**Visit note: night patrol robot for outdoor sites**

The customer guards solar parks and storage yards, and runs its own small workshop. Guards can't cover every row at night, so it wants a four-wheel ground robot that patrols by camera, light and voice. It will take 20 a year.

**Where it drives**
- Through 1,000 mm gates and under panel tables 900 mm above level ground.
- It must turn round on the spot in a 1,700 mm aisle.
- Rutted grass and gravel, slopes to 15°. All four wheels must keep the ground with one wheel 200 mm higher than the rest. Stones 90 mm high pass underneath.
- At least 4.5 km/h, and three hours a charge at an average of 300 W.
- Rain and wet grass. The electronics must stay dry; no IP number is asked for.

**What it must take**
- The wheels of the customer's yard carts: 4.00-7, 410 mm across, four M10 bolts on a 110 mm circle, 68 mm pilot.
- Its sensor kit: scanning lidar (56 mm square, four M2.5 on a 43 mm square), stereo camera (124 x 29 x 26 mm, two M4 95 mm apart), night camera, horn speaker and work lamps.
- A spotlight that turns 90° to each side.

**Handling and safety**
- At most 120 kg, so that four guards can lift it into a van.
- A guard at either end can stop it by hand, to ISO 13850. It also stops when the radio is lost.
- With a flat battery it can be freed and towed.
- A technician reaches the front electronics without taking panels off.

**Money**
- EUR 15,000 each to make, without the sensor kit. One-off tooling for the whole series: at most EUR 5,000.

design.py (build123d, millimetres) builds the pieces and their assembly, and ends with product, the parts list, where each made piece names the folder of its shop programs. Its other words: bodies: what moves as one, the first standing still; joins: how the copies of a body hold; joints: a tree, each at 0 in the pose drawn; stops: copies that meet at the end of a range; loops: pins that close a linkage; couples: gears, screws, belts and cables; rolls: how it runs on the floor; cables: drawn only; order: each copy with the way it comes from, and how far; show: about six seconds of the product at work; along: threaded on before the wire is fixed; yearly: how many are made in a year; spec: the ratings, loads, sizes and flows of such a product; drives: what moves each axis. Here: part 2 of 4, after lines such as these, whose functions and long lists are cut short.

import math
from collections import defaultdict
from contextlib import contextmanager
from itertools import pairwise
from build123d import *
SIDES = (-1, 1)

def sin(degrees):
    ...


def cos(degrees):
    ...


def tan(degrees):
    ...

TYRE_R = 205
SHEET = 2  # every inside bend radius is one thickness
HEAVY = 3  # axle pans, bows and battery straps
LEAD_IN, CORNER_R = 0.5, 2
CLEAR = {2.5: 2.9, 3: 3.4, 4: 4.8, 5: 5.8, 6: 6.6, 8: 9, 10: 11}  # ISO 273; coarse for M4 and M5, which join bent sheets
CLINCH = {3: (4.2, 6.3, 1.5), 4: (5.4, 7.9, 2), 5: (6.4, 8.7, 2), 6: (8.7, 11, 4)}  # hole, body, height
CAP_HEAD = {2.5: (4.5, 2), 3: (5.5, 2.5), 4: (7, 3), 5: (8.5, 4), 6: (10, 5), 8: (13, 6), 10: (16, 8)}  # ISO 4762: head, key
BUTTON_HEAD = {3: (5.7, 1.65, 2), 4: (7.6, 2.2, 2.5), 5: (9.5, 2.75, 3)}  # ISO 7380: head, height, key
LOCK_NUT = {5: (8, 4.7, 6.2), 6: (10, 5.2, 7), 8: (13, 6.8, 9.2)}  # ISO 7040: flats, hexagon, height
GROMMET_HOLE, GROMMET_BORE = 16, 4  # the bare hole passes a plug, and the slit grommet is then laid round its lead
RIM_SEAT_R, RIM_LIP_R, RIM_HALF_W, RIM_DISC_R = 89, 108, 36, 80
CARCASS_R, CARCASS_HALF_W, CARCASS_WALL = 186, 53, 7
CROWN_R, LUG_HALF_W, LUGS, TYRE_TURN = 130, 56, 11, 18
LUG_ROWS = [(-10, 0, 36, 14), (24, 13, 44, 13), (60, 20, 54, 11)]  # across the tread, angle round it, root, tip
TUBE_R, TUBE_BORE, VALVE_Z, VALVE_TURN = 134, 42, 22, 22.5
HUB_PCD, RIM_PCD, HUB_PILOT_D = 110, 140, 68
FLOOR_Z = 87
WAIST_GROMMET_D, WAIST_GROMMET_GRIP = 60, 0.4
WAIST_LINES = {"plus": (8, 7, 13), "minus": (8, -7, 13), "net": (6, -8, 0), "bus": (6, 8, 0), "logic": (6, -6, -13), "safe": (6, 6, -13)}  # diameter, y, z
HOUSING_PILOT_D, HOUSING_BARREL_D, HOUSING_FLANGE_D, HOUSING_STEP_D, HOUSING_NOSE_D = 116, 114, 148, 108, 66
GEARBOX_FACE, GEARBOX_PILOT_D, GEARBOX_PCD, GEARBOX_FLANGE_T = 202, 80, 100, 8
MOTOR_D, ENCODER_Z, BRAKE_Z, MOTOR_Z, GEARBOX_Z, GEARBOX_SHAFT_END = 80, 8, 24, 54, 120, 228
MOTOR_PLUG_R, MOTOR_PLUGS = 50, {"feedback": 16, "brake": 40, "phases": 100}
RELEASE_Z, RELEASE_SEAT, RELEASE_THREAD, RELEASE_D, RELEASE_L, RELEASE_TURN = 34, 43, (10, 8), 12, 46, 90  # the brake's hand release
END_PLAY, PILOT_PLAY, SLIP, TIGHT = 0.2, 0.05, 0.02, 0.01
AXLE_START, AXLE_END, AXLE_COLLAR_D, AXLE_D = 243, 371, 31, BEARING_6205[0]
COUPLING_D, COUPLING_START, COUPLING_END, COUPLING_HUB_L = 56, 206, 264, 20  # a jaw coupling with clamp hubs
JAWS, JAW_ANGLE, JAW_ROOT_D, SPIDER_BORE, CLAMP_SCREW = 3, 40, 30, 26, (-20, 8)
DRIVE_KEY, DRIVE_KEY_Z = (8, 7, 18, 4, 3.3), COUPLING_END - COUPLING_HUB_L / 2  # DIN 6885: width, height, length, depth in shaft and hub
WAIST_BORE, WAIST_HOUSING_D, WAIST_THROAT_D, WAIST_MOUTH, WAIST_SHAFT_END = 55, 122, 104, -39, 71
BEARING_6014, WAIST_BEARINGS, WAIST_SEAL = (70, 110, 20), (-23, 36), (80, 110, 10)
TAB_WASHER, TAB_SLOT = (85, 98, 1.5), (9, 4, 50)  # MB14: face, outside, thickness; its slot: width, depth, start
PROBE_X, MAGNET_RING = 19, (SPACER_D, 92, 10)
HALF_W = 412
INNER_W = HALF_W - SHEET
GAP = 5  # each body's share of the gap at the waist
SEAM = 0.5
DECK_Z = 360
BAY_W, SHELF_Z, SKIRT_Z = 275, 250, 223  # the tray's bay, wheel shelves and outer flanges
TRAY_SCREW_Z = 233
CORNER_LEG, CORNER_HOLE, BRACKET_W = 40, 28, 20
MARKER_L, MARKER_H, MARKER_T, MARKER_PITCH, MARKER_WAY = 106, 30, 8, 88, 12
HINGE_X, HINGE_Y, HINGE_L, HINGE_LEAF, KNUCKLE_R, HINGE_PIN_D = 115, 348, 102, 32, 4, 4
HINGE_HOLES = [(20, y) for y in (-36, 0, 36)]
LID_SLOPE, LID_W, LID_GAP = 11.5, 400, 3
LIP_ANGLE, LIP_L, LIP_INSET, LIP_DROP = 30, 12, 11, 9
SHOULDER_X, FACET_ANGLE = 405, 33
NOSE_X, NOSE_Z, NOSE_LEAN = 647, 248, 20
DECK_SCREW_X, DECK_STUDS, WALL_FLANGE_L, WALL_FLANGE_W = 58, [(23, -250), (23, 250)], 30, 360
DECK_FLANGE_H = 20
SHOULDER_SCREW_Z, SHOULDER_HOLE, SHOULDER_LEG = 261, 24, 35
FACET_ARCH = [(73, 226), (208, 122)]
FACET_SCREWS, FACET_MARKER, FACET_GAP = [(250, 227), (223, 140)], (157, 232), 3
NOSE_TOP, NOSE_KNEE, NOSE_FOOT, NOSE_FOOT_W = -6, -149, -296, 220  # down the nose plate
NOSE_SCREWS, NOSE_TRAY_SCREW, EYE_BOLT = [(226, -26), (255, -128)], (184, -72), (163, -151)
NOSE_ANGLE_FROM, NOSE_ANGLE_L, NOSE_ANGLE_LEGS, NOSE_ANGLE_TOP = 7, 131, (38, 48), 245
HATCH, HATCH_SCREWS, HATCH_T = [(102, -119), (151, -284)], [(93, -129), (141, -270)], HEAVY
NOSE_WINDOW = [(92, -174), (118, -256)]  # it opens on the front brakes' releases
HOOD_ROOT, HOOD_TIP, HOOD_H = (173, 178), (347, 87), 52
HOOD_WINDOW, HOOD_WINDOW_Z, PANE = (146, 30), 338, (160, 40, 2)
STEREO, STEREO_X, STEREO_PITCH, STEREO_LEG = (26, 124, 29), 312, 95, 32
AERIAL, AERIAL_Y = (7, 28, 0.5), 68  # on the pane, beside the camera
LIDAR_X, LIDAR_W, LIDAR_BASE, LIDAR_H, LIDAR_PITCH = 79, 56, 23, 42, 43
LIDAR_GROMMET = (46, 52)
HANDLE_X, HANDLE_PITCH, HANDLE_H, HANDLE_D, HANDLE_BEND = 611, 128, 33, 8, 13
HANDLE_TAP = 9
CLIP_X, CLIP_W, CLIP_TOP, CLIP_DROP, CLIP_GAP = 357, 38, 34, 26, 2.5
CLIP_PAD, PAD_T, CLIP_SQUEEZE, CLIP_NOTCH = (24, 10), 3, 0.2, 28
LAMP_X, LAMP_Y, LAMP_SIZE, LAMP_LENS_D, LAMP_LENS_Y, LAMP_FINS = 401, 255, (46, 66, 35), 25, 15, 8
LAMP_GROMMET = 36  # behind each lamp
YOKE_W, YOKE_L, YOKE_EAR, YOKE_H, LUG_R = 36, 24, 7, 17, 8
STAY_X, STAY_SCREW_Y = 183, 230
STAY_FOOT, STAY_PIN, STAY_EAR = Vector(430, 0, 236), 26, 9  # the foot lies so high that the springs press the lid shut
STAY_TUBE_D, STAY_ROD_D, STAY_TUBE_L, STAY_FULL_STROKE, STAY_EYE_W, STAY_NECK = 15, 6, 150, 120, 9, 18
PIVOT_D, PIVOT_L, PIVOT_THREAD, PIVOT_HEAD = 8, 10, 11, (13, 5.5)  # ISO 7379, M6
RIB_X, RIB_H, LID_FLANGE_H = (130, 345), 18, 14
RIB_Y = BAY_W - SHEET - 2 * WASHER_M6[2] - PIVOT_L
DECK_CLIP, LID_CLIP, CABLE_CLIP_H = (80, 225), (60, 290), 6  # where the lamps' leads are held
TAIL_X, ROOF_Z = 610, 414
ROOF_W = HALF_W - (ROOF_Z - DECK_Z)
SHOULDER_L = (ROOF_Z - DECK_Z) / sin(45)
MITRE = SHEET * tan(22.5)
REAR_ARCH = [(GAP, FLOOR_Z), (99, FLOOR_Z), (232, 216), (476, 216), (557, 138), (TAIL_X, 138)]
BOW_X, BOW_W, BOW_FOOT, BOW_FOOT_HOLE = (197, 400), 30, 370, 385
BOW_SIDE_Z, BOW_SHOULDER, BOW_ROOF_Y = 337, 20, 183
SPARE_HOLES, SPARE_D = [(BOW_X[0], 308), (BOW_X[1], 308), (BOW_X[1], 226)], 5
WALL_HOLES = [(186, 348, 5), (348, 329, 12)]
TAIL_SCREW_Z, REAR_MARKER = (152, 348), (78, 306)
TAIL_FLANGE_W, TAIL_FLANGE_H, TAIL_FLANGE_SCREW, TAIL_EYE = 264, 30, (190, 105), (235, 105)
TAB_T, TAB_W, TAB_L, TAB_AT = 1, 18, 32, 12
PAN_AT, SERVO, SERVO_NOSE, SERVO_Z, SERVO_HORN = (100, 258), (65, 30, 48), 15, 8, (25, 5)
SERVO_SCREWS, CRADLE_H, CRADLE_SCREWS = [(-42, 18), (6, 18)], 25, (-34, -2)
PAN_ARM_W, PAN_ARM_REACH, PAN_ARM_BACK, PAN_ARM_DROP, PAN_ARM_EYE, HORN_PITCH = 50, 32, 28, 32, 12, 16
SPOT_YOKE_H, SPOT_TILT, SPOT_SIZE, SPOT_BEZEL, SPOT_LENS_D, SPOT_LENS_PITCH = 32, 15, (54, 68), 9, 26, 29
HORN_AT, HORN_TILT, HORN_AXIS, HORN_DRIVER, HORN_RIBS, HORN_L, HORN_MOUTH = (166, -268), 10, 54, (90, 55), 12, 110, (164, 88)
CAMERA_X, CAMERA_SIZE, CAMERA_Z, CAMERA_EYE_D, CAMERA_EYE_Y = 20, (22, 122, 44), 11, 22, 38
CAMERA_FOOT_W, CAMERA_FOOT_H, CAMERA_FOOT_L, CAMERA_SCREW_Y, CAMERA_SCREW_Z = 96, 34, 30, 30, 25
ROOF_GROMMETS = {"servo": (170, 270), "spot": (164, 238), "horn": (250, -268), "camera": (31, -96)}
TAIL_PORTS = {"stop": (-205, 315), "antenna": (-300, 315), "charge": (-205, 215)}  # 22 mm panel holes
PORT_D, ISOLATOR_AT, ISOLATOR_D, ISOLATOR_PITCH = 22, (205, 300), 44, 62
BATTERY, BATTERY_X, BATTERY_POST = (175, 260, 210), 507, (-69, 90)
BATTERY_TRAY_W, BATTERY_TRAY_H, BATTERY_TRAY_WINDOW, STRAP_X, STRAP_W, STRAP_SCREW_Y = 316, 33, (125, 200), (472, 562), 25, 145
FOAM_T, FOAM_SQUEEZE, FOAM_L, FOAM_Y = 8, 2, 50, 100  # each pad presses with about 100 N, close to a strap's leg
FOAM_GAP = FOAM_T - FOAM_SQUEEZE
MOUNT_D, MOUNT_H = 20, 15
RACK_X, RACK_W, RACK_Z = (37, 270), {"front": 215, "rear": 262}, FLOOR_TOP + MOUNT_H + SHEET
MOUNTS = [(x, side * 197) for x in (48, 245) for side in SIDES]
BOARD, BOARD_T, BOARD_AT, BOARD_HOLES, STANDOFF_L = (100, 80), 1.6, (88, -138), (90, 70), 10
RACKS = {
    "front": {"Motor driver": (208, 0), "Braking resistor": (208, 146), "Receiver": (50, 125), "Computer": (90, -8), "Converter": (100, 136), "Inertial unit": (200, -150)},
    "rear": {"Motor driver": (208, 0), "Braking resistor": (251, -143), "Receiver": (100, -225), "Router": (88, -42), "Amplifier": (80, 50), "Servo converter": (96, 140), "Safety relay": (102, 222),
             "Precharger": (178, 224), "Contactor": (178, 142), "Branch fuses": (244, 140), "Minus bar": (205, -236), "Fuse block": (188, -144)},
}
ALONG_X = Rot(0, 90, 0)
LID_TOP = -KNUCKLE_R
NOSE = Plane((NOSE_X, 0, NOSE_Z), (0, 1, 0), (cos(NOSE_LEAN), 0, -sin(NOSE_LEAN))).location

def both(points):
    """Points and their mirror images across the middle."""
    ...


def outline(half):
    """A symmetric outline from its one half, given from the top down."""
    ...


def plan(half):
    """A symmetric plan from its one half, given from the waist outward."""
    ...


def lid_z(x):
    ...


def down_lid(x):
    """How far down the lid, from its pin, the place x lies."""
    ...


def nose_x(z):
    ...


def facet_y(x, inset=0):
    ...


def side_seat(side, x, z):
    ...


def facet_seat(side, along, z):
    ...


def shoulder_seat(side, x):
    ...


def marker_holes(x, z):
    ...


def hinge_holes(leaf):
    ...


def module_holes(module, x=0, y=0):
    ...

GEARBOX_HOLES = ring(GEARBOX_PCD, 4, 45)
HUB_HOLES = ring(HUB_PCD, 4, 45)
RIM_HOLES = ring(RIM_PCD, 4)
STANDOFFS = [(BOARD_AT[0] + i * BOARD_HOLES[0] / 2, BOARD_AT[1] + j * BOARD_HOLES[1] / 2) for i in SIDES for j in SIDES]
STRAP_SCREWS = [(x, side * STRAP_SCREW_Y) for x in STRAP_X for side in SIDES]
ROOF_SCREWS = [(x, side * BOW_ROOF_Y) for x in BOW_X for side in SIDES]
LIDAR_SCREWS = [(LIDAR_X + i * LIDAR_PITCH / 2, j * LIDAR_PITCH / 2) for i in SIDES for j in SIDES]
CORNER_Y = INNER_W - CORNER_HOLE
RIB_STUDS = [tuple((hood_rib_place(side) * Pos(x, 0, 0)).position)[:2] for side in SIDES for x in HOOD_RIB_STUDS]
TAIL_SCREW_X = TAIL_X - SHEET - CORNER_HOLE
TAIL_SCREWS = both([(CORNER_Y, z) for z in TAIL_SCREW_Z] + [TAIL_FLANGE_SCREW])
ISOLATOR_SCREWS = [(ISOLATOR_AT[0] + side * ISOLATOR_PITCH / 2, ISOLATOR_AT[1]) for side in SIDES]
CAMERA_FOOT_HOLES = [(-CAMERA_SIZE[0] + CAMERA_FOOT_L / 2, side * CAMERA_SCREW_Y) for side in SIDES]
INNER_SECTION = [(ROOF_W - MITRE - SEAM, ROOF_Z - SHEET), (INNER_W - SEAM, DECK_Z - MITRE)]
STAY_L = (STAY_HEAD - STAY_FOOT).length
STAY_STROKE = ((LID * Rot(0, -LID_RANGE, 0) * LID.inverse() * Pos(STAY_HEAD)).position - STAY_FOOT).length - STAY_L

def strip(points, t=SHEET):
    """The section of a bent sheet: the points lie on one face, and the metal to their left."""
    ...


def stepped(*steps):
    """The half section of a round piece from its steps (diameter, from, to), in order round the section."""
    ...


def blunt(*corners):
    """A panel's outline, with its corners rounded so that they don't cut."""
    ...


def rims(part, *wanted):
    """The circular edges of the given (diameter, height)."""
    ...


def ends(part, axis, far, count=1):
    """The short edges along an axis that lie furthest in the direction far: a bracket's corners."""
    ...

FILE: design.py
def make_facet():
    start, foot_z, top_z = FACET_GAP, FACET_ARCH[-1][1], NOSE_Z + NOSE_TOP
    foot, top = [(nose_x(z) - SHOULDER_X) / cos(FACET_ANGLE) - FACET_GAP for z in (foot_z, top_z)]
    with BuildPart() as facet:
        with BuildSketch(Plane.XZ):
            add(blunt((start, FACET_ARCH[0][1]), *FACET_ARCH, (foot, foot_z), (top, top_z), (start, lid_z(SHOULDER_X) - LIP_DROP)))
            with Locations((SHOULDER_HOLE, SHOULDER_SCREW_Z), *FACET_SCREWS):
                Circle(CLEAR[5] / 2, mode=Mode.SUBTRACT)
            with Locations(*marker_holes(*FACET_MARKER)):
                Circle(CLINCH[4][0] / 2, mode=Mode.SUBTRACT)
            with Locations(FACET_MARKER):
                Circle(MARKER_WAY / 2, mode=Mode.SUBTRACT)
        extrude(amount=SHEET / 2, both=True)
    return facet.part


def make_nose():
    edge = [(facet_y(NOSE_X + down * sin(NOSE_LEAN), SEAM), down) for down in (NOSE_TOP, NOSE_KNEE)]
    with BuildPart() as nose:
        with BuildSketch():
            add(blunt(*outline([*edge, (NOSE_FOOT_W, NOSE_FOOT)])))
            with BuildSketch(mode=Mode.SUBTRACT) as window:  # behind the hatch
                Polygon(*outline(NOSE_WINDOW), align=None)
                fillet(window.vertices(), 10)
            with Locations(*both([*NOSE_SCREWS, NOSE_TRAY_SCREW, *HATCH_SCREWS])):
                Circle(CLEAR[5] / 2, mode=Mode.SUBTRACT)
            with Locations(*both([EYE_BOLT])):
                Circle(CLEAR[6] / 2, mode=Mode.SUBTRACT)
        extrude(amount=-SHEET)
    return nose.part


def make_hatch():
    with BuildPart() as hatch:
        with BuildSketch() as face:
            Polygon(*outline(HATCH), align=None)
            fillet(face.vertices(), 2)
            with Locations(*both(HATCH_SCREWS)):
                Circle(CLEAR[5] / 2, mode=Mode.SUBTRACT)
        extrude(amount=HATCH_T)
    return hatch.part


def make_nose_angle_right():  # joins facet and nose from inside
    facet, nose = Plane(facet_seat(-1, 0, 0)).offset(-SHEET), Plane(NOSE).offset(-SHEET)
    down = nose.z_dir.cross(facet.z_dir).normalized()
    corner = facet.intersect(Axis(nose.origin, nose.x_dir))
    section = Plane(Vector(corner) + down * NOSE_ANGLE_FROM, nose.z_dir.cross(down) * -1, down)
    turn, (on_facet, on_nose) = nose.z_dir.get_angle(facet.z_dir), NOSE_ANGLE_LEGS
    with BuildPart() as angle:
        extrude(section * strip([(-on_nose, 0), (0, 0), (on_facet * cos(turn), on_facet * sin(turn))]), NOSE_ANGLE_L, dir=down)
        split(bisect_by=Plane.XY.offset(NOSE_ANGLE_TOP), keep=Keep.BOTTOM)
        with Locations(*[facet_seat(-1, *at) for at in FACET_SCREWS], *[NOSE * Pos(-y, z) for y, z in NOSE_SCREWS]):
            Hole(CLINCH[5][0] / 2, 3 * SHEET)
    return angle.part


def make_nose_angle_left():
    with BuildPart() as angle:
        add(mirror(make_nose_angle_right(), Plane.XZ, mode=Mode.PRIVATE))
    return angle.part


def make_corner_bracket():
    with BuildPart() as bracket:
        extrude(strip([(0, CORNER_LEG), (0, 0), (CORNER_LEG, 0)]), BRACKET_W / 2, both=True)
        with Locations(Pos(0, CORNER_HOLE) * ALONG_X, Pos(CORNER_HOLE, 0) * Rot(90, 0, 0)):
            Hole(CLINCH[5][0] / 2, SHEET)
    return bracket.part


def make_shoulder_bracket():  # joins side and facet
    bent = Rot(0, 0, FACET_ANGLE)
    hole = SHOULDER_HOLE - SHEET * tan(FACET_ANGLE / 2)
    with BuildPart() as bracket:
        extrude(strip([(-SHOULDER_LEG, 0), (0, 0), (SHOULDER_LEG * cos(FACET_ANGLE), SHOULDER_LEG * sin(FACET_ANGLE))]), BRACKET_W / 2, both=True)
        with Locations(Pos(-hole, 0) * Rot(90, 0, 0), bent * Pos(hole, 0) * Rot(90, 0, 0)):
            Hole(CLINCH[5][0] / 2, 2 * SHEET)
    return bracket.part


def make_front_deck():
    edge, inner, outer = HINGE_X - LID_GAP, HOOD_ROOT[1] + 2 * LID_GAP, INNER_W - 1
    bend = edge - 2 * SHEET
    with BuildPart() as deck:
        with BuildSketch():
            Polygon(*plan([(GAP, HALF_W), (bend, HALF_W), (bend, HOOD_ROOT[1]), HOOD_ROOT, HOOD_TIP]), align=None)
            with Locations(*[(DECK_SCREW_X, side * CORNER_Y) for side in SIDES]):
                Circle(CLEAR[5] / 2, mode=Mode.SUBTRACT)
            with Locations(*[(HINGE_X + x, y) for x, y in hinge_holes(-1)]):
                Circle(CLINCH[4][0] / 2, mode=Mode.SUBTRACT)
            with Locations(*DECK_STUDS, *RIB_STUDS):  # flush studs
                Circle(2.5, mode=Mode.SUBTRACT)
            with Locations(*LIDAR_SCREWS):
                Circle(CLEAR[2.5] / 2, mode=Mode.SUBTRACT)
            with Locations(LIDAR_GROMMET):
                Circle(GROMMET_HOLE / 2, mode=Mode.SUBTRACT)
        extrude(amount=-SHEET)
        for side in SIDES:  # a flange stiffens it under each hinge
            extrude(Plane.XZ.offset(side * (inner + outer) / 2) * strip([(edge, -DECK_FLANGE_H), (edge, 0), (bend - SHEET, 0)]), (outer - inner) / 2, both=True)
    return deck.part


def make_hood_skirt():
    with BuildPart() as skirt:
        extrude(Plane.XY.offset(DECK_Z - SHEET) * strip(plan([(x - 1, y - 1) for x, y in (HOOD_ROOT, HOOD_TIP)])), -HOOD_H)
        with BuildSketch(Plane.YZ.offset(HOOD_TIP[0])):
            with Locations((0, HOOD_WINDOW_Z)):
                RectangleRounded(*HOOD_WINDOW, 2)
        extrude(amount=-2 * SHEET, mode=Mode.SUBTRACT)
    return skirt.part


def make_hood_pane():
    with BuildPart() as pane:
        with BuildSketch():
            RectangleRounded(PANE[0], PANE[1] - 2, 3)
        extrude(amount=-PANE[2])
    return pane.part


def make_stereo_bracket():
    top = DECK_Z - SHEET - HOOD_WINDOW_Z
    with BuildPart() as bracket:
        extrude(Plane.XZ * strip([(0, -STEREO[2] / 2), (0, top), (-STEREO_LEG, top)]), STEREO[1] / 2, both=True)
        with Locations(*[Pos(0, side * STEREO_PITCH / 2, 0) * ALONG_X for side in SIDES]):
            Hole(CLEAR[4] / 2, SHEET)
        with Locations(ALONG_X):
            Hole(7, SHEET)  # for the plug
    return bracket.part


def make_lid():
    notch_y, tip, back = HOOD_ROOT[1] + LID_GAP, NOSE_X - LIP_INSET, LID_GAP + 2 * SHEET
    shoulder = SHOULDER_X + (facet_y(SHOULDER_X, LIP_INSET) - LID_W) / tan(FACET_ANGLE)
    lipped = plan([(down_lid(shoulder), LID_W), (down_lid(tip), facet_y(tip, LIP_INSET))])
    notch = plan([(back, notch_y), (down_lid(HOOD_ROOT[0]) + 1, notch_y), (down_lid(HOOD_TIP[0]) + LID_GAP, HOOD_TIP[1] + 2)])
    setback = 2 * SHEET * tan(LIP_ANGLE / 2)
    lip = strip([(-SHEET, 0), (setback, 0), (setback + LIP_L * cos(LIP_ANGLE), LIP_L * sin(LIP_ANGLE))])
    with BuildPart() as lid:
        with BuildSketch(Plane.XY.offset(LID_TOP)):
            Polygon((back, -LID_W), *lipped, (back, LID_W), *notch[::-1], align=None)
            with Locations(*hinge_holes(1)):
                Circle(CLINCH[4][0] / 2, mode=Mode.SUBTRACT)
            for side in SIDES:
                with Locations((down_lid(STAY_X), side * STAY_SCREW_Y)):
                    Circle(CLEAR[5] / 2, mode=Mode.SUBTRACT)
                with Locations((down_lid(LAMP_X), side * LAMP_Y)):
                    Circle(CLINCH[5][0] / 2, mode=Mode.SUBTRACT)
                with Locations((down_lid(LAMP_X) - LAMP_GROMMET, side * LAMP_Y)):
                    Circle(GROMMET_HOLE / 2, mode=Mode.SUBTRACT)
                with Locations((down_lid(HANDLE_X), side * HANDLE_PITCH / 2)):
                    Circle(CLEAR[4] / 2, mode=Mode.SUBTRACT)
        extrude(amount=-SHEET)
        for a, b in pairwise(Vector(x, y, LID_TOP) for x, y in lipped):
            along = (b - a).normalized()
            extrude(Plane(a + along * 1.5, along.cross(Vector(0, 0, 1)), along) * lip, (b - a).length - 3, dir=along)
        flange = strip([(back + SHEET, LID_TOP), (LID_GAP, LID_TOP), (LID_GAP, LID_TOP - LID_FLANGE_H)])
        for side in SIDES:  # from each rib to its hinge
            extrude(Plane.XZ.offset(side * (notch_y + LID_W) / 2) * flange, (LID_W - notch_y) / 2 - 1, both=True)
    return lid.part


def make_lid_clip():
    with BuildPart() as clip:
        extrude(Plane.YZ * strip([(0, -CLIP_DROP), (0, SHEET), (-CLIP_TOP, SHEET)]), CLIP_W / 2, both=True)
    return clip.part


def make_clip_pad():  # lies under the clip, on the side panel's edge, and keeps the lid from rattling
    with BuildPart() as pad:
        with BuildSketch():
            RectangleRounded(*CLIP_PAD, 2)
        extrude(amount=PAD_T)
    return pad.part


def make_handle():
    half = HANDLE_PITCH / 2
    with BuildPart() as handle:
        with BuildLine(Plane.YZ):
            FilletPolyline((-half, 0), (-half, HANDLE_H), (half, HANDLE_H), (half, 0), radius=HANDLE_BEND)
        with BuildSketch():
            with Locations((0, -half)):
                Circle(HANDLE_D / 2)
        sweep()
        with Locations((0, -half), (0, half)):
            Hole(2, HANDLE_TAP)  # M4
    return handle.part


def ear(height):
    """The side of a lamp's yoke, with its pivot hole."""
    with BuildSketch(Plane.XZ) as side:
        Rectangle(YOKE_L, 3 * SHEET, align=(Align.CENTER, Align.MIN))
        Polygon((-YOKE_L / 2, 3 * SHEET), (YOKE_L / 2, 3 * SHEET), (YOKE_EAR, height), (-YOKE_EAR, height), align=None)
        with Locations((0, height)):
            Circle(YOKE_EAR)
            Circle(CLEAR[4] / 2, mode=Mode.SUBTRACT)
    return side.sketch


def channel(half, height):
    return Plane.YZ * strip([(-half, height), (-half, 0), (half, 0), (half, height)])


def make_lamp_yoke():
    with BuildPart() as yoke:
        extrude(channel(YOKE_W / 2 + SHEET, YOKE_H + YOKE_EAR + 1), YOKE_L / 2, both=True)
        extrude(ear(YOKE_H), YOKE_W, both=True, mode=Mode.INTERSECT)
        Hole(CLEAR[5] / 2, SHEET)
    return yoke.part


def make_lid_rib_left():  # stiffens the lid and carries its gas spring
    start, end, pin, depth = *map(down_lid, RIB_X), down_lid(STAY_X), STAY_PIN + STAY_EAR + 1
    with BuildPart() as rib:
        extrude(Plane.YZ.offset(start) * strip([(RIB_Y, -depth), (RIB_Y, 0), (STAY_SCREW_Y - 12, 0)]), end - start)
        with BuildSketch(Plane.XZ):
            Polygon((start, 0), (start, -RIB_H), (pin - 2 * STAY_EAR, -RIB_H), (pin - STAY_EAR, -STAY_PIN), (pin + STAY_EAR, -STAY_PIN), (pin + 2 * STAY_EAR, -RIB_H), (end, -RIB_H), (end, 0), align=None)
            with Locations((pin, -STAY_PIN)):
                Circle(STAY_EAR)
                Circle(CLEAR[6] / 2, mode=Mode.SUBTRACT)
        extrude(amount=BAY_W, both=True, mode=Mode.INTERSECT)
        with Locations((pin, STAY_SCREW_Y)):
            Hole(CLINCH[5][0] / 2, SHEET)
    return rib.part


def make_lid_rib_right():
    with BuildPart() as rib:
        add(mirror(make_lid_rib_left(), Plane.XZ, mode=Mode.PRIVATE))
    return rib.part


# ================================================================ rear body
def make_rear_wall():
    with BuildPart() as wall:
        with BuildSketch(Plane.YZ.offset(GAP)):
            add(blunt(*outline([*INNER_SECTION, (INNER_W - SEAM, FLOOR_Z)])))
            for y, z, d in WALL_HOLES:
                with Locations(*both([(y, z)])):
                    Circle(d / 2, mode=Mode.SUBTRACT)
        extrude(amount=SHEET)
    return wall.part


def make_rear_side():
    with BuildPart() as panel:
        with BuildSketch(Plane.XZ):
            add(blunt(*REAR_ARCH, (TAIL_X, DECK_Z - 1), (GAP, DECK_Z - 1)))
            with Locations((BOW_X[0], TRAY_SCREW_Z), (BOW_X[1], BOW_SIDE_Z), *[(TAIL_SCREW_X, z) for z in TAIL_SCREW_Z]):
                Circle(CLEAR[5] / 2, mode=Mode.SUBTRACT)
            with Locations(*SPARE_HOLES):
                Circle(SPARE_D / 2, mode=Mode.SUBTRACT)
            with Locations(*marker_holes(*REAR_MARKER)):
                Circle(CLINCH[4][0] / 2, mode=Mode.SUBTRACT)
            with Locations(REAR_MARKER):
                Circle(MARKER_WAY / 2, mode=Mode.SUBTRACT)
        extrude(amount=SHEET / 2, both=True)
    return panel.part


def make_shoulder():
    """Its foot lies along x."""
    with BuildPart() as shoulder:
        with BuildSketch():
            with Locations((GAP + TAB_T, 1)):
                Rectangle(TAIL_X - GAP - TAB_T, SHOULDER_L - 2, align=Align.MIN)
            with Locations((BOW_X[1], BOW_SHOULDER)):
                Circle(CLEAR[5] / 2, mode=Mode.SUBTRACT)
        extrude(amount=SHEET / 2, both=True)
    return shoulder.part


def make_shoulder_tab():
    """Holds the front end of a shoulder down."""
    with BuildPart() as tab:
        extrude(Plane.XZ * strip([(TAB_L, TAB_T), (-TAB_T, TAB_T), (-TAB_T, -TAB_L)], TAB_T), TAB_W / 2, both=True)
    return tab.part


def make_roof():
    with BuildPart() as roof:
        with BuildSketch():
            with Locations((GAP, 0)):
                RectangleRounded(TAIL_X - GAP, 2 * (ROOF_W - 1), CORNER_R, align=(Align.MIN, Align.CENTER))
            with Locations(*ROOF_SCREWS):
                Circle(CLEAR[5] / 2, mode=Mode.SUBTRACT)
            with Locations(*[(PAN_AT[0] - x, PAN_AT[1]) for x in CRADLE_SCREWS], *[(CAMERA_X - x, y) for x, y in CAMERA_FOOT_HOLES]):
                Circle(CLEAR[4] / 2, mode=Mode.SUBTRACT)
            with Locations(HORN_AT):
                Circle(CLINCH[5][0] / 2, mode=Mode.SUBTRACT)
            with Locations(*ROOF_GROMMETS.values()):
                Circle(GROMMET_HOLE / 2, mode=Mode.SUBTRACT)
        extrude(amount=-SHEET)
    return roof.part


def make_tail():
    skirt = REAR_ARCH[-1][1]
    with BuildPart() as tail:
        with BuildSketch():
            add(blunt(*outline([*INNER_SECTION, (INNER_W - SEAM, skirt), (BAY_W + skirt - FLOOR_Z, skirt), (BAY_W, FLOOR_Z)])))
            with Locations(*TAIL_SCREWS):
                Circle(CLEAR[5] / 2, mode=Mode.SUBTRACT)
            with Locations(*both([TAIL_EYE])):
                Circle(CLEAR[6] / 2, mode=Mode.SUBTRACT)
            with Locations(*TAIL_PORTS.values()):
                Circle(PORT_D / 2 + 0.25, mode=Mode.SUBTRACT)
            with Locations(ISOLATOR_AT):
                Circle(ISOLATOR_D / 2 + 0.5, mode=Mode.SUBTRACT)
            with Locations(*ISOLATOR_SCREWS):
                Circle(CLINCH[5][0] / 2, mode=Mode.SUBTRACT)
        extrude(amount=-SHEET)
    return tail.part


def bow_seats(x):
    """Side, shoulder and roof, on both hands."""
    return [seat for side in SIDES for seat in (side_seat(side, x, BOW_SIDE_Z), shoulder_seat(side, x), Pos(x, side * BOW_ROOF_Y, ROOF_Z))]


def make_bow():
    half = [(ROOF_W - MITRE, ROOF_Z - SHEET), (INNER_W, DECK_Z - MITRE), (INNER_W, SHELF_Z), (BOW_FOOT, SHELF_Z)]
    with BuildPart() as bow:
        extrude(Plane.YZ * strip([*half[::-1], *((-y, z) for y, z in half)], HEAVY), BOW_W / 2, both=True)
        with Locations(*bow_seats(0), *[(0, side * BOW_FOOT_HOLE, SHELF_Z) for side in SIDES]):
            Hole(CLINCH[5][0] / 2, 2 * HEAVY)
    return bow.part


def make_servo_cradle():
    front = SERVO_NOSE + 2 * SHEET + 1
    with BuildPart() as cradle:
        extrude(Pos(SERVO_NOSE, 0, 0) * channel(SERVO[1] / 2 + SHEET, CRADLE_H), -SERVO[0])
        fillet(ends(cradle, Axis.Y, (0, 0, 1)), 3)
        extrude(Plane.XZ * strip([(0, 0), (front, 0), (front, CRADLE_H)]), SERVO[1] / 2 - SHEET - 1, both=True)
        with Locations(*[(x, 0) for x in CRADLE_SCREWS]):
            Hole(CLINCH[4][0] / 2, SHEET)
        with Locations(*[Pos(x, 0, z) * Rot(90, 0, 0) for x, z in SERVO_SCREWS]):
            Hole(CLEAR[3] / 2, SERVO[1])
    return cradle.part


def make_pan_arm():
    with BuildPart() as arm:
        extrude(Plane.XZ * strip([(PAN_ARM_REACH, -PAN_ARM_DROP), (PAN_ARM_REACH, SHEET), (-PAN_ARM_BACK, SHEET)]), PAN_ARM_W / 2, both=True)
        fillet(ends(arm, Axis.Z, (-1, 0, 0)), 12)
        with Locations(*[(0, side * HORN_PITCH / 2) for side in SIDES]):
            Hole(CLEAR[3] / 2, SHEET)
        with Locations(Pos(PAN_ARM_REACH, PAN_ARM_EYE, -PAN_ARM_DROP / 2) * ALONG_X):
            Hole(PAN_ARM_EYE / 2, SHEET)
    return arm.part


def make_spot_yoke():
    with BuildPart() as yoke:
        extrude(channel(YOKE_W / 2 + SHEET, SPOT_YOKE_H + YOKE_EAR + 1), YOKE_L / 2, both=True)
        extrude(ear(SPOT_YOKE_H), YOKE_W, both=True, mode=Mode.INTERSECT)
        with Locations(*[(0, side * HORN_PITCH / 2) for side in SIDES]):
            Hole(CLEAR[3] / 2, SHEET)
    return yoke.part


def make_camera_foot():
    back = -CAMERA_SIZE[0] - SHEET
    with BuildPart() as foot:
        extrude(Plane.XZ * strip([(back, CAMERA_FOOT_H), (back, 0), (back + CAMERA_FOOT_L, 0)]), CAMERA_FOOT_W / 2, both=True)
        fillet(ends(foot, Axis.X, (0, 0, 1)) + ends(foot, Axis.Z, (1, 0, 0)), 4)
        with Locations(*CAMERA_FOOT_HOLES):
            Hole(CLINCH[4][0] / 2, SHEET)
        with Locations(*[Pos(back, side * CAMERA_SCREW_Y, CAMERA_SCREW_Z) * ALONG_X for side in SIDES]):
            Hole(CLEAR[3] / 2, SHEET)
    return foot.part


# ================================================================ battery bay and electronics
def make_battery_tray():
    half = BATTERY[0] / 2 + FOAM_GAP + SHEET
    with BuildPart() as tray:
        extrude(Plane.XZ * strip([(-half, BATTERY_TRAY_H), (-half, 0), (half, 0), (half, BATTERY_TRAY_H)]), BATTERY_TRAY_W / 2, both=True)
        fillet(ends(tray, Axis.X, (0, 0, 1)), 5)
        with BuildSketch():
            RectangleRounded(*BATTERY_TRAY_WINDOW, 15)
        extrude(amount=SHEET, mode=Mode.SUBTRACT)
        with Locations(*[(x - BATTERY_X, y) for x, y in STRAP_SCREWS]):
            Hole(CLEAR[5] / 2, SHEET)
    return tray.part


def make_battery_strap():
    half, top, toe = BATTERY[1] / 2 + SEAM, BATTERY[2] + FOAM_GAP, STRAP_SCREW_Y + 10
    with BuildPart() as strap:
        extrude(Plane.YZ * strip([(-toe, 0), (-half, 0), (-half, top), (half, top), (half, 0), (toe, 0)], HEAVY), STRAP_W / 2, both=True)
        with Locations(*[(0, side * STRAP_SCREW_Y) for side in SIDES]):
            Hole(CLEAR[5] / 2, HEAVY)
    return strap.part


def make_battery_pad():
    """Firm closed-cell foam, at its free size: the straps and the tray's lips squeeze it by a quarter."""
    with BuildPart() as pad:
        with BuildSketch():
            RectangleRounded(STRAP_W, FOAM_L, 3)
        extrude(amount=FOAM_T)
    return pad.part


def rack(half):
    """The plate that carries one body's electronics."""
    with BuildSketch() as plate:
        with Locations((RACK_X[0], 0)):
            RectangleRounded(RACK_X[1] - RACK_X[0], 2 * RACK_W[half], 10, align=(Align.MIN, Align.CENTER))
        with Locations(*MOUNTS):
            Circle(CLEAR[5] / 2, mode=Mode.SUBTRACT)
        with Locations(*STANDOFFS):
            Circle(CLINCH[3][0] / 2, mode=Mode.SUBTRACT)
        with Locations(*[hole for module, at in RACKS[half].items() for hole in module_holes(module, *at)]):
            Circle(CLINCH[4][0] / 2, mode=Mode.SUBTRACT)
    return plate.sketch


def make_front_rack():
    with BuildPart() as plate:
        extrude(rack("front"), -SHEET)
    return plate.part


def make_rear_rack():
    with BuildPart() as plate:
        extrude(rack("rear"), -SHEET)
    return plate.part


def make_body_board():
    with BuildPart() as board:
        with BuildSketch():
            Rectangle(*BOARD)
            with GridLocations(*BOARD_HOLES, 2, 2):
                Circle(1.6, mode=Mode.SUBTRACT)
        extrude(amount=BOARD_T)
    return board.part


# ================================================================ bought: fasteners, bearings, seals
UP = (Align.CENTER, Align.CENTER, Align.MIN)
DOWN = (Align.CENTER, Align.CENTER, Align.MAX)


def hexagon(flats, z=0):
    with BuildSketch(Plane.XY.offset(z)) as face:
        RegularPolygon(flats / 2, 6, major_radius=False)
    return face.sketch


def make_cap_screw(d, length):
    head, key = CAP_HEAD[d]
    with BuildPart() as screw:
        revolve(stepped((d, -length, 0), (head, 0, d), (0, d, -length)), Axis.Z)
        chamfer(rims(screw, (d, -length), (head, d)), d / 10)
        extrude(hexagon(key, d), -0.55 * d, mode=Mode.SUBTRACT)
    return screw.part


def make_button_screw(d, length):
    head, height, key = BUTTON_HEAD[d]
    with BuildPart() as screw:
        with BuildSketch(Plane.XZ):
            with BuildLine():
                Polyline((0.4 * d, height), (0, height), (0, -length), (d / 2, -length), (d / 2, 0), (head / 2, 0), (head / 2, 0.15 * height))
                RadiusArc((0.4 * d, height), (head / 2, 0.15 * height), d)
            make_face()
        revolve(axis=Axis.Z)
        extrude(hexagon(key, height), -0.6 * height, mode=Mode.SUBTRACT)
    return screw.part


def make_hex_bolt(d, length, flats, height):
    with BuildPart() as bolt:
        extrude(hexagon(flats), height)
        Cylinder(d / 2, length, align=DOWN)
    return bolt.part


def make_lock_nut(d):
    flats, body, height = LOCK_NUT[d]
    with BuildPart() as nut:
        extrude(hexagon(flats), body)
        Cylinder(0.46 * flats, height, align=UP)
        Hole(d / 2)
    return nut.part


def make_clinch_nut(d):
    shank, body, height = CLINCH[d]
    with BuildPart() as nut:
        revolve(stepped((shank, -0.9, 0), (body, 0, height), (d, height, -0.9)), Axis.Z)
    return nut.part


def make_ring(bore, outside, width):
    """Washers, standoffs, sleeves and the like."""
    with BuildPart() as sleeve:
        Cylinder(outside / 2, width, align=UP)
        Hole(bore / 2)
    return sleeve.part


def make_stud(d, length):
    with BuildPart() as stud:
        Cylinder(d / 2, length, align=UP)
    return stud.part


def make_eye_bolt():
    with BuildPart() as bolt:
        revolve(stepped((6, -12, 0), (13, 0, 4), (8, 7, 8), (0, 8, -12)), Axis.Z)
        with Locations((0, 0, 18)):
            Torus(12, 2.6, rotation=(90, 0, 0))
    return bolt.part


def make_shoulder_screw():
    head_d, top = PIVOT_HEAD[0], PIVOT_L + PIVOT_HEAD[1]
    with BuildPart() as screw:
        revolve(stepped((6, -PIVOT_THREAD, 0), (PIVOT_D, 0, PIVOT_L), (head_d, PIVOT_L, top), (0, top, -PIVOT_THREAD)), Axis.Z)
        extrude(hexagon(4, top), -3.3, mode=Mode.SUBTRACT)
    return screw.part


def make_panel_nut():
    with BuildPart() as nut:
        extrude(hexagon(27), 5)
        Hole(PORT_D / 2)
    return nut.part


def make_key(width, height, length, *_):
    with BuildPart() as key:
        with BuildSketch(Plane.YZ):
            SlotOverall(length, width, rotation=90)
        extrude(amount=height)
    return key.part


def make_circlip(bore, outside, width):
    with BuildPart() as clip:
        with BuildSketch():
            Circle(outside / 2)
            Circle(bore / 2, mode=Mode.SUBTRACT)
            Rectangle(outside, bore / 6, align=(Align.MIN, Align.CENTER), mode=Mode.SUBTRACT)
        extrude(amount=width)
    return clip.part


def race_d(bore, outside):
    return bore + 0.32 * (outside - bore)


def make_inner_ring(bore, outside, width):
    return make_ring(bore, race_d(bore, outside), width)


def make_outer_ring(bore, outside, width):
    """With its balls and seals, which lie 0.3 behind the faces."""
    shield = outside - 0.26 * (outside - bore)
    with BuildPart() as outer:
        revolve(stepped((outside, 0, width), (shield, width, width - 0.3), (race_d(bore, outside) + 0.1, width - 0.3, 0.3), (shield, 0.3, 0)), Axis.Z)
    return outer.part


def make_lip_seal(bore, outside, width):
    """At its free size: the lip is tight on the shaft, and the rim in the bore."""
    with BuildPart() as seal:
        revolve(stepped((outside + 0.4, 0, width), (bore - 0.6, width, width / 2), (bore + 3, width / 2 - 1, width / 2 - 1), (outside - 3, width / 2 - 1, 0)), Axis.Z)
    return seal.part


def make_o_ring(bore, cord):
    with BuildPart() as o_ring:
        Torus((bore + cord) / 2, cord / 2)
    return o_ring.part


def make_tab_washer():
    """One tab lies in the shaft's slot, and one is bent into a slot of the nut."""
    face_d, outside, t = TAB_WASHER
    bore_r, tab = BEARING_6014[0] / 2, TAB_SLOT[0] - 1
    with BuildPart() as washer:
        with BuildSketch():
            Circle(face_d / 2)
            with PolarLocations(face_d / 2, 16, 20, 340):
                Rectangle(outside - face_d, tab - 1)
            Circle(bore_r + 0.1, mode=Mode.SUBTRACT)
            with Locations((bore_r - TAB_SLOT[1] + SEAM, 0)):
                Rectangle(12, tab - 1, align=(Align.MIN, Align.CENTER))
        extrude(amount=t)
        with Locations((face_d / 2 + 1, 0)):
            Box(t, tab - 1, 8, align=UP)
    return washer.part


def make_waist_nut():
    with BuildPart() as nut:
        revolve(stepped((85, 0, 1), (92, 3, 12), (BEARING_6014[0], 12, 0)), Axis.Z)
        with PolarLocations(46, 4):
            Box(7, 8, 30, mode=Mode.SUBTRACT)
    return nut.part

def make_angle_probe():
    with BuildPart() as probe:
        extrude(hexagon(12), 5)
        Cylinder(4, (WAIST_HOUSING_D - MAGNET_RING[1]) / 2 - 1.5, align=DOWN)
        Cylinder(3.5, 12, align=UP)
    return probe.part


def grommet_section(hole, bore, panel):
    return stepped((hole - 1, -panel - 2.5, -panel - 2.5), (hole + 1.2, -panel - 0.5, -panel), (hole, -panel, 0), (hole + 4, 0, 1.5), (bore, 1.5, -panel - 2.5))


def make_grommet():
    with BuildPart() as grommet:
        revolve(grommet_section(GROMMET_HOLE, GROMMET_BORE, SHEET), Axis.Z)
        Box(GROMMET_HOLE, 0.2, 6 * SHEET, align=(Align.MIN, Align.CENTER, Align.CENTER), mode=Mode.SUBTRACT)
    return grommet.part


def make_release_grommet():
    with BuildPart() as grommet:
        revolve(grommet_section(GROMMET_HOLE, RELEASE_D - 0.4, HEAVY), Axis.Z)
    return grommet.part


def make_waist_grommet():
    """Grips the six lines that twist in the waist. They are drawn through the bare hole with their plugs on, and each is then laid in through its slit."""
    with BuildPart() as grommet:
        revolve(grommet_section(WAIST_GROMMET_D, 0, HEAVY), Axis.Z)
        with BuildSketch():
            for d, y, z in WAIST_LINES.values():
                with Locations(Pos(y, z) * Rot(0, 0, math.degrees(math.atan2(z, y)))):
                    Circle((d - WAIST_GROMMET_GRIP) / 2)
                    Rectangle(WAIST_GROMMET_D, 0.2, align=(Align.MIN, Align.CENTER))
        extrude(amount=3 * HEAVY, both=True, mode=Mode.SUBTRACT)
    return grommet.part


def make_cable_clip():
    with BuildPart() as clip:
        Box(16, 16, 2, align=UP)
        Box(8, 8, CABLE_CLIP_H + 4, align=UP)
        with Locations(Pos(0, 0, CABLE_CLIP_H) * ALONG_X):
            Hole(GROMMET_BORE / 2)
    return clip.part


def make_rubber_mount():
    with BuildPart() as mount:
        revolve(stepped((5, -6, 0), (MOUNT_D, 0, MOUNT_H), (5, MOUNT_H, MOUNT_H - 8), (0, MOUNT_H - 8, -6)), Axis.Z)
    return mount.part


# ================================================================ bought: wheel
def carcass(wall):
    """The tyre's section, less so much wall."""
    bead, half, foot, lip = RIM_HALF_W - 1.4 * wall, CARCASS_HALF_W - wall, RIM_SEAT_R - wall, RIM_LIP_R - 2
    shoulder = (172 - 0.7 * wall, half - 9 + 0.3 * wall)
    with BuildSketch(Plane.XZ) as section:
        with BuildLine():
            for side in SIDES:
                ThreePointArc((lip, side * bead), (142, side * half), (shoulder[0], side * shoulder[1]))
            ThreePointArc(shoulder, (CARCASS_R - wall, 0), (shoulder[0], -shoulder[1]))
            Polyline((lip, -bead), (foot + 3, -bead), (foot, 3 - bead), (foot, bead - 3), (foot + 3, bead), (lip, bead))
        make_face()
    return section.sketch


def make_tyre():
    edge = TYRE_R - CROWN_R + math.sqrt(CROWN_R**2 - LUG_HALF_W**2)
    with BuildPart() as lug:
        for z, turn, root, tip in LUG_ROWS:
            with BuildSketch(Plane.XY.offset(z)):
                with Locations(Rot(0, 0, turn)):
                    Polygon((140, -root / 2), (210, -tip / 2), (210, tip / 2), (140, root / 2), align=None)
        loft()
        with BuildSketch(Plane.XZ):
            with BuildLine():
                ThreePointArc((edge, -LUG_HALF_W), (TYRE_R, 0), (edge, LUG_HALF_W))
                Polyline((edge, LUG_HALF_W), (164, LUG_HALF_W), (143, CARCASS_HALF_W - 2), (143, -LUG_HALF_W), (edge, -LUG_HALF_W))
            make_face()
        revolve(axis=Axis.Z, mode=Mode.INTERSECT)
    with BuildPart() as tyre:
        revolve(carcass(0), Axis.Z)
        with PolarLocations(0, LUGS):
            add(lug.part)
        with PolarLocations(0, LUGS, start_angle=180 / LUGS):
            add(mirror(lug.part, Plane.XY, mode=Mode.PRIVATE))
        revolve(carcass(CARCASS_WALL), Axis.Z, mode=Mode.SUBTRACT)
    return tyre.part


VALVE = Rot(0, 0, VALVE_TURN) * Pos(RIM_SEAT_R, 0, VALVE_Z) * ALONG_X


def tube_section(wall):
    with BuildSketch(Plane.XZ) as section:
        with Locations((TUBE_R, 0)):
            RectangleRounded(2 * (TUBE_BORE - wall), 2 * (TUBE_BORE - wall) - 4, TUBE_BORE - wall - 3)
    return section.sketch


def make_inner_tube():
    with BuildPart() as tube:
        revolve(tube_section(0), Axis.Z)
        with Locations(VALVE):
            Cylinder(4, 30)
        revolve(tube_section(1.2), Axis.Z, mode=Mode.SUBTRACT)
    return tube.part


def rim_section():
    return Plane.XZ * strip([(HUB_PILOT_D / 2, 0), (RIM_DISC_R + 2, 0), (RIM_SEAT_R, 10), (RIM_SEAT_R, RIM_HALF_W), (RIM_LIP_R - 4, RIM_HALF_W), (RIM_LIP_R, RIM_HALF_W + 8)])


def rim_half():
    with BuildPart() as rim:
        revolve(rim_section(), Axis.Z)
        with Locations(*HUB_HOLES):
            Hole(CLEAR[10] / 2, 2 * SHEET)
        with Locations(*RIM_HOLES):
            Hole(CLEAR[8] / 2, 2 * SHEET)
    return rim.part


def make_outer_rim():
    with BuildPart() as rim:
        add(rim_half())
        with Locations(VALVE):
            Hole(4, 5)
    return rim.part


def make_inner_rim():
    with BuildPart() as rim:
        add(mirror(rim_half(), Plane.XY, mode=Mode.PRIVATE))
    return rim.part


# ================================================================ bought: gearmotor
ROTOR_D, CARRIER_Z = 10, 166


def plug(place, length, width):
    """The outline of a plug in its socket, with the rib that keys and latches it."""
    with BuildSketch(Plane(place)) as face:
        Rectangle(length, width)
        with Locations((0, width / 2)):
            Rectangle(length / 3, 3)
    return face.sketch


def plug_at(name):
    return Pos(0, MOTOR_PLUG_R, MOTOR_PLUGS[name]) * Rot(-90, 0, 0)


def make_gearbox_case():
    flange = GEARBOX_FACE - GEARBOX_FLANGE_T
    with BuildPart() as case:
        revolve(stepped((MOTOR_D, GEARBOX_Z, flange), (HOUSING_BARREL_D - 2, flange, GEARBOX_FACE), (GEARBOX_PILOT_D - PILOT_PLAY, GEARBOX_FACE, GEARBOX_FACE + 3),
                        (AXLE_D + 0.06, GEARBOX_FACE + 3, flange - 8), (62, flange - 8, CARRIER_Z - 26), (ROTOR_D + 0.06, CARRIER_Z - 26, GEARBOX_Z)), Axis.Z)
        with Locations(*[(x, y, GEARBOX_FACE) for x, y in GEARBOX_HOLES]):
            Hole(CLEAR[6] / 2, GEARBOX_FLANGE_T)
    return case.part


def make_gearbox_output():
    carrier_end, (width, height, length, depth, _) = GEARBOX_FACE - GEARBOX_FLANGE_T - 8.1, DRIVE_KEY
    with BuildPart() as output:
        revolve(stepped((61, CARRIER_Z - 25.9, carrier_end), (AXLE_D - SLIP, carrier_end, GEARBOX_SHAFT_END), (0, GEARBOX_SHAFT_END, CARRIER_Z), (ROTOR_D + 1, CARRIER_Z, CARRIER_Z - 25.9)), Axis.Z)
        with BuildSketch(Plane.YZ.offset(AXLE_D / 2 - depth)):
            with Locations((0, COUPLING_START + COUPLING_HUB_L / 2)):
                SlotOverall(length, width, rotation=90)
        extrude(amount=height)
    return output.part


def make_motor_stator():
    with BuildPart() as stator:
        revolve(stepped((MOTOR_D - 2, MOTOR_Z, GEARBOX_Z), (ROTOR_D + 0.06, GEARBOX_Z, GEARBOX_Z - 10), (45, GEARBOX_Z - 10, MOTOR_Z + 10), (ROTOR_D + 0.06, MOTOR_Z + 10, MOTOR_Z)), Axis.Z)
        extrude(plug(plug_at("phases"), 20, 20), -14)
    return stator.part


def make_motor_rotor():
    """With its brake disc, code disc and sun pinion."""
    with BuildPart() as rotor:
        revolve(stepped((ROTOR_D, ENCODER_Z + 4, ENCODER_Z + 8), (34, ENCODER_Z + 8, ENCODER_Z + 9), (ROTOR_D, ENCODER_Z + 9, MOTOR_Z - 9), (56, MOTOR_Z - 9, MOTOR_Z - 5),
                        (ROTOR_D, MOTOR_Z - 5, MOTOR_Z + 10.1), (44, MOTOR_Z + 10.1, GEARBOX_Z - 10.1), (ROTOR_D, GEARBOX_Z - 10.1, CARRIER_Z - 1), (0, CARRIER_Z - 1, ENCODER_Z + 4)), Axis.Z)
    return rotor.part


def release_seat(side):
    return Pos(side * RELEASE_SEAT, 0, RELEASE_Z) * Rot(0, side * 90, 0)


def make_brake():
    """It takes its hand release on either side."""
    with BuildPart() as brake:
        revolve(stepped((70, BRAKE_Z, MOTOR_Z), (ROTOR_D + 4, MOTOR_Z, MOTOR_Z - 4.8), (58, MOTOR_Z - 4.8, MOTOR_Z - 9.2), (ROTOR_D + 4, MOTOR_Z - 9.2, BRAKE_Z)), Axis.Z)
        extrude(plug(plug_at("brake"), 12, 12), -18)
        with Locations(*map(release_seat, SIDES)):
            Cylinder(9, 12, align=DOWN)
            Hole(RELEASE_THREAD[0] / 2, 2 * RELEASE_THREAD[1])
    return brake.part


def make_release_sleeve():
    d, length = RELEASE_THREAD
    with BuildPart() as sleeve:
        extrude(hexagon(RELEASE_D + 2, RELEASE_L - 5), 5)
        revolve(stepped((d, -length, 0), (RELEASE_D, 0, RELEASE_L), (0, RELEASE_L, -length)), Axis.Z)
        Hole(3.05)
    return sleeve.part


def make_release_wing():
    """A quarter turn brings its cam under the brake's armature, and there it latches."""
    tip, end = -RELEASE_THREAD[1] - 0.1, RELEASE_L + 0.1
    with BuildPart() as wing:
        revolve(stepped((8, tip - 6, tip), (6, tip, end), (RELEASE_D, end, end + 6), (0, end + 6, tip - 6)), Axis.Z)
        with Locations((4, 0, tip)):
            Box(4, 8, 6, align=DOWN, mode=Mode.SUBTRACT)
        with BuildSketch(Plane.XZ):
            with Locations((0, end + 10)):
                RectangleRounded(32, 16, 5)
        extrude(amount=2, both=True)
    return wing.part


def sector(inside_d, angle):
    with BuildSketch() as face:
        Polygon((0, 0), *[(COUPLING_D * cos(angle / 2), side * COUPLING_D * sin(angle / 2)) for side in SIDES], align=None)
        Circle(COUPLING_D / 2, mode=Mode.INTERSECT)
        Circle(inside_d / 2, mode=Mode.SUBTRACT)
    return face.sketch


JAW_L = COUPLING_END - COUPLING_START - 2 * COUPLING_HUB_L
CLAMP_SEAT = Pos(*CLAMP_SCREW, COUPLING_HUB_L / 2) * Rot(-90, 0, 0)


def make_coupling_hub():
    with BuildPart() as hub:
        with BuildSketch():
            Circle(COUPLING_D / 2)
            Circle(AXLE_D / 2, mode=Mode.SUBTRACT)
            Rectangle(AXLE_D / 2 + DRIVE_KEY[4], DRIVE_KEY[0], align=(Align.MIN, Align.CENTER), mode=Mode.SUBTRACT)
            Rectangle(COUPLING_D, 2, align=(Align.MAX, Align.CENTER), mode=Mode.SUBTRACT)
        extrude(amount=COUPLING_HUB_L)
        with BuildSketch(Plane.XY.offset(COUPLING_HUB_L)):
            with PolarLocations(0, JAWS, 90 / JAWS):
                add(sector(JAW_ROOT_D, JAW_ANGLE))
        extrude(amount=JAW_L - 1)
        with Locations(CLAMP_SEAT):
            Cylinder(5.5, COUPLING_D / 2, align=UP, mode=Mode.SUBTRACT)
            Hole(CLEAR[6] / 2, CLAMP_SCREW[1])
            Hole(3, COUPLING_D)  # M6
    return hub.part


def make_coupling_spider():
    with BuildPart() as spider:
        with BuildSketch():
            Circle(JAW_ROOT_D / 2 - SEAM)
            with PolarLocations(0, 2 * JAWS):
                add(sector(SPIDER_BORE, 180 / JAWS - JAW_ANGLE))
            Circle(SPIDER_BORE / 2, mode=Mode.SUBTRACT)
        extrude(amount=JAW_L / 2 - SEAM, both=True)
    return spider.part


def make_encoder():
    with BuildPart() as encoder:
        revolve(stepped((50, ENCODER_Z, BRAKE_Z), (ROTOR_D + 2, BRAKE_Z, BRAKE_Z - 2), (40, BRAKE_Z - 2, ENCODER_Z + 2), (0, ENCODER_Z + 2, ENCODER_Z)), Axis.Z)
        extrude(plug(plug_at("feedback"), 14, 12), -28)
    return encoder.part


# ================================================================ bought: hinges and gas springs
KNUCKLE_L = HINGE_L / 5


def make_hinge_leaf(leaf):
    """leaf -1 lies on the deck and carries the pin, leaf 1 on the lid."""
    knuckles = (-2, 0, 2) if leaf < 0 else (-1, 1)
    with BuildPart() as half:
        with Locations((leaf * (HINGE_LEAF + KNUCKLE_R + SEAM) / 2, 0, -KNUCKLE_R)):
            Box(HINGE_LEAF - KNUCKLE_R - SEAM, HINGE_L, SHEET, align=UP)
        for k in knuckles:
            with Locations((0, k * KNUCKLE_L, 0)):
                Cylinder(KNUCKLE_R, KNUCKLE_L - 0.2, rotation=(90, 0, 0))
            with Locations((leaf * KNUCKLE_R, k * KNUCKLE_L, -KNUCKLE_R)):
                Box(2 * KNUCKLE_R - 1, KNUCKLE_L - 0.2, SHEET, align=UP)
        if leaf < 0:
            Cylinder(HINGE_PIN_D / 2, HINGE_L + 2, rotation=(90, 0, 0))
        else:
            Cylinder(HINGE_PIN_D / 2 + 0.05, HINGE_L, rotation=(90, 0, 0), mode=Mode.SUBTRACT)
        with Locations(*[(leaf * x, y, 0) for x, y in HINGE_HOLES]):
            Hole(CLEAR[4] / 2, 2 * KNUCKLE_R)
    return half.part


def stay_eye():
    with BuildSketch(Plane.XZ) as eye:
        Circle(STAY_TUBE_D / 2)
        Rectangle(8, STAY_NECK + 1, align=(Align.CENTER, Align.MIN))
        Circle(PIVOT_D / 2 + 0.05, mode=Mode.SUBTRACT)
    return eye.sketch


def make_stay_tube():
    end = STAY_NECK + STAY_TUBE_L
    with BuildPart() as tube:
        extrude(stay_eye(), STAY_EYE_W / 2, both=True)
        revolve(stepped((STAY_TUBE_D, STAY_NECK, end), (STAY_ROD_D + 0.1, end, end - 14), (12.1, end - 14, end - 24 - STAY_FULL_STROKE), (0, end - 24 - STAY_FULL_STROKE, STAY_NECK)), Axis.Z)
    return tube.part


def make_stay_rod():
    piston = STAY_L - STAY_NECK - STAY_TUBE_L + 14 + STAY_STROKE
    with BuildPart() as rod:
        extrude(stay_eye(), STAY_EYE_W / 2, both=True)
        revolve(stepped((STAY_ROD_D, STAY_NECK, piston), (12, piston, piston + 10), (0, piston + 10, STAY_NECK)), Axis.Z)
    return rod.part


# ================================================================ bought: lamps, horn and sensors; x is the way they look
def lug(height):
    """What a yoke clamps: a lug with an M4 hole in each cheek."""
    with BuildSketch(Plane.XZ) as cheek:
        Circle(LUG_R)
        Rectangle(2 * LUG_R, height, align=(Align.CENTER, Align.MIN))
        Circle(2, mode=Mode.SUBTRACT)
    return cheek.sketch


LAMP_FACE, LAMP_MID = 25, LUG_R + LAMP_SIZE[2] / 2
LAMP_LENSES = [Pos(LAMP_FACE - 3, side * LAMP_LENS_Y, LAMP_MID) * ALONG_X for side in SIDES]


def lens_seat(d):
    """The room behind a bezel that catches a lens by its rim."""
    with BuildPart() as seat:
        revolve(stepped((d + 2, 0, 1), (d, 1, 4), (0, 4, 0)), Axis.Z)
    return seat.part


def bezel_screw():
    with BuildPart() as head:
        Cylinder(2.5, 1.5, align=UP)
        extrude(hexagon(2, 1.5), -1.2, mode=Mode.SUBTRACT)
    return head.part


def make_work_lamp():
    length, width, height = LAMP_SIZE
    with BuildPart() as lamp:
        with BuildSketch(Plane.YZ.offset(LAMP_FACE)):
            with Locations((0, LAMP_MID)):
                RectangleRounded(width - 4, height - 2, 7)
        extrude(amount=-length)
        with BuildSketch(Plane.YZ.offset(LAMP_FACE)):  # bezel, with a screw boss at each corner
            with Locations((0, LAMP_MID)):
                RectangleRounded(width - 2, height, 6)
                with GridLocations(width - 8, height - 7, 2, 2):
                    Circle(4.5)
        extrude(amount=-12)
        with Locations((LAMP_FACE - length, 0, LAMP_MID)):
            with GridLocations(1, 7.5, 1, LAMP_FINS):
                Box(36, 4.5, height + 2, mode=Mode.SUBTRACT)
        with Locations((LAMP_FACE - length + 10, 0, LAMP_MID)):
            Box(20, width - 16, height - 16)
        with Locations(Pos(LAMP_FACE, 0, LAMP_MID) * ALONG_X):
            with GridLocations(height - 7, width - 8, 2, 2):
                add(bezel_screw())
        extrude(lug(LAMP_MID / 2), YOKE_W / 2, both=True)
        with Locations(*LAMP_LENSES):
            add(lens_seat(LAMP_LENS_D), mode=Mode.SUBTRACT)
    return lamp.part


def make_lens(d, rise):
    with BuildPart() as lens:
        with BuildSketch(Plane.XZ):
            with BuildLine():
                Polyline((0, 1 + rise), (0, 0), (d / 2 + 1, 0), (d / 2 + 1, 1), (d / 2, 1))
                TangentArc((0, 1 + rise), (d / 2, 1), tangent=(1, 0))
            make_face()
        revolve(axis=Axis.Z)
    return lens.part


SPOT_FACE, SPOT_MID = 25, LUG_R + SPOT_SIZE[1] / 2
SPOT_LENSES = [Pos(SPOT_FACE - 3, i * SPOT_LENS_PITCH / 2, SPOT_MID + j * SPOT_LENS_PITCH / 2) * ALONG_X for i in SIDES for j in SIDES]


def make_spotlight():
    length, width = SPOT_SIZE
    with BuildPart() as spot:
        for back, less in ((0, 0), (14, 0), (40, 6), (length, 22)):
            with BuildSketch(Plane.YZ.offset(SPOT_FACE - back)):
                with Locations((0, SPOT_MID)):
                    RectangleRounded(width - less, width - less, 20)
        loft(ruled=True)
        with Locations((SPOT_FACE - length, 0, SPOT_MID + width / 2)):  # fins
            with GridLocations(1, 8, 1, 6):
                Box(72, 4, 26, mode=Mode.SUBTRACT)
        with BuildSketch(Plane.YZ.offset(SPOT_FACE)):  # bezel, on four screws
            with Locations((0, SPOT_MID)):
                RectangleRounded(width + 2, width + 2, 21)
        extrude(amount=-SPOT_BEZEL)
        with Locations(Pos(SPOT_FACE, 0, SPOT_MID) * ALONG_X):
            with PolarLocations(SPOT_LENS_PITCH, 4):
                add(bezel_screw())
        extrude(lug(SPOT_MID / 2), YOKE_W / 2, both=True)
        with Locations(*SPOT_LENSES):
            add(lens_seat(SPOT_LENS_D), mode=Mode.SUBTRACT)
    return spot.part


def make_horn():
    d, length = HORN_DRIVER
    flare = [(0, 78, 76, 36), (45, 96, 76, 32), (80, 130, 82, 30), (HORN_L, *HORN_MOUTH, 30)]
    with BuildPart() as horn:
        for wall, mode in ((0, Mode.ADD), (3, Mode.SUBTRACT)):
            for x, wide, high, corner in flare:
                with BuildSketch(Plane.YZ.offset(x + (wall if x == 0 else wall / 6))):
                    with Locations((0, HORN_AXIS)):
                        RectangleRounded(wide - 2 * wall, high - 2 * wall, corner - wall)
            loft(mode=mode)
        with Locations(Pos(0, 0, HORN_AXIS) * ALONG_X):
            add(revolve(stepped((d - 14, -length, -length), (d - 4, 5 - length, -24), (d, -24, -4), (d - 8, 2, 2), (44, 2, 50), (26, 84, 84), (0, 90, -length)), Axis.Z, mode=Mode.PRIVATE))
        with Locations(Pos(-24, 0, HORN_AXIS) * ALONG_X):  # ribs on the driver's cap
            with PolarLocations(d / 2 - 2.5, HORN_RIBS):
                Box(4, 6, length - 30, align=DOWN)
        extrude(lug(HORN_AXIS - d / 2 + 9), YOKE_W / 2, both=True)
    return horn.part


def make_marker():
    with BuildPart() as marker:
        with BuildSketch():
            RectangleRounded(MARKER_L, MARKER_H, 12)
        extrude(amount=MARKER_T, taper=12)
        with Locations((0, 0, MARKER_T - 3)):
            add(make_marker_lens(), mode=Mode.SUBTRACT)
        with Locations(*[(x, y, MARKER_T) for x, y in marker_holes(0, 0)]):
            CounterBoreHole(CLEAR[4] / 2, 4.5, 2)
    return marker.part


def make_marker_lens():
    with BuildPart() as lens:
        with BuildSketch():
            RectangleRounded(70, 21, 5)
        extrude(amount=6)
        fillet(lens.edges().group_by(Axis.Z)[-1], 2)
        with BuildSketch():  # the rim that the housing catches
            RectangleRounded(72, 23, 6)
        extrude(amount=1)
        with Locations((0, 0, 6)):
            with GridLocations(16, 1, 4, 1):
                Cone(3, 6.5, 2.5, align=DOWN, mode=Mode.SUBTRACT)
    return lens.part


CAMERA_MID = CAMERA_Z + CAMERA_SIZE[2] / 2
CAMERA_EYES = [Pos(-3, side * CAMERA_EYE_Y, CAMERA_MID) * ALONG_X for side in SIDES]


def make_night_camera():
    depth, width, height = CAMERA_SIZE
    with BuildPart() as camera:
        with BuildSketch(Plane.YZ):
            with Locations((0, CAMERA_MID)):
                Polygon(*outline([(width / 2 - 10, height / 2), (width / 2, 7), (width / 2, -7), (width / 2 - 10, -height / 2)]), align=None)
        extrude(amount=-depth)
        fillet(camera.edges().filter_by(Axis.X), 4)
        with Locations(*CAMERA_EYES):
            add(lens_seat(CAMERA_EYE_D), mode=Mode.SUBTRACT)
        with Locations(Pos(0, 0, CAMERA_MID) * ALONG_X):
            Hole(5, 2)
        with Locations(*[Pos(-depth, side * CAMERA_SCREW_Y, CAMERA_SCREW_Z) * ALONG_X for side in SIDES]):
            Hole(1.5, 8)
    return camera.part


def make_lidar():
    with BuildPart() as lidar:
        with BuildSketch():
            RectangleRounded(LIDAR_W, LIDAR_W, 7)
        extrude(amount=LIDAR_BASE)
        Cylinder(LIDAR_W / 2 - 2, LIDAR_H, align=UP)
        fillet(lidar.edges().group_by(Axis.Z)[-1], 3)
        with GridLocations(LIDAR_PITCH, LIDAR_PITCH, 2, 2):
            Hole(1.25, 6)
    return lidar.part


def make_stereo_camera():
    depth, width, height = STEREO
    with BuildPart() as camera:
        with BuildSketch(Plane.YZ):
            SlotOverall(width, height)
        extrude(amount=depth)
        with Locations(*[Pos(depth, y, 0) * ALONG_X for y in (-STEREO_PITCH / 2, -12, 12, STEREO_PITCH / 2)]):
            Hole(5.5, 1.5)
        with Locations(*[Pos(0, side * STEREO_PITCH / 2, 0) * ALONG_X for side in SIDES]):
            Hole(2, 8)
    return camera.part


def make_strip_aerial():
    with BuildPart() as aerial:
        Box(*AERIAL, align=DOWN)
    return aerial.part
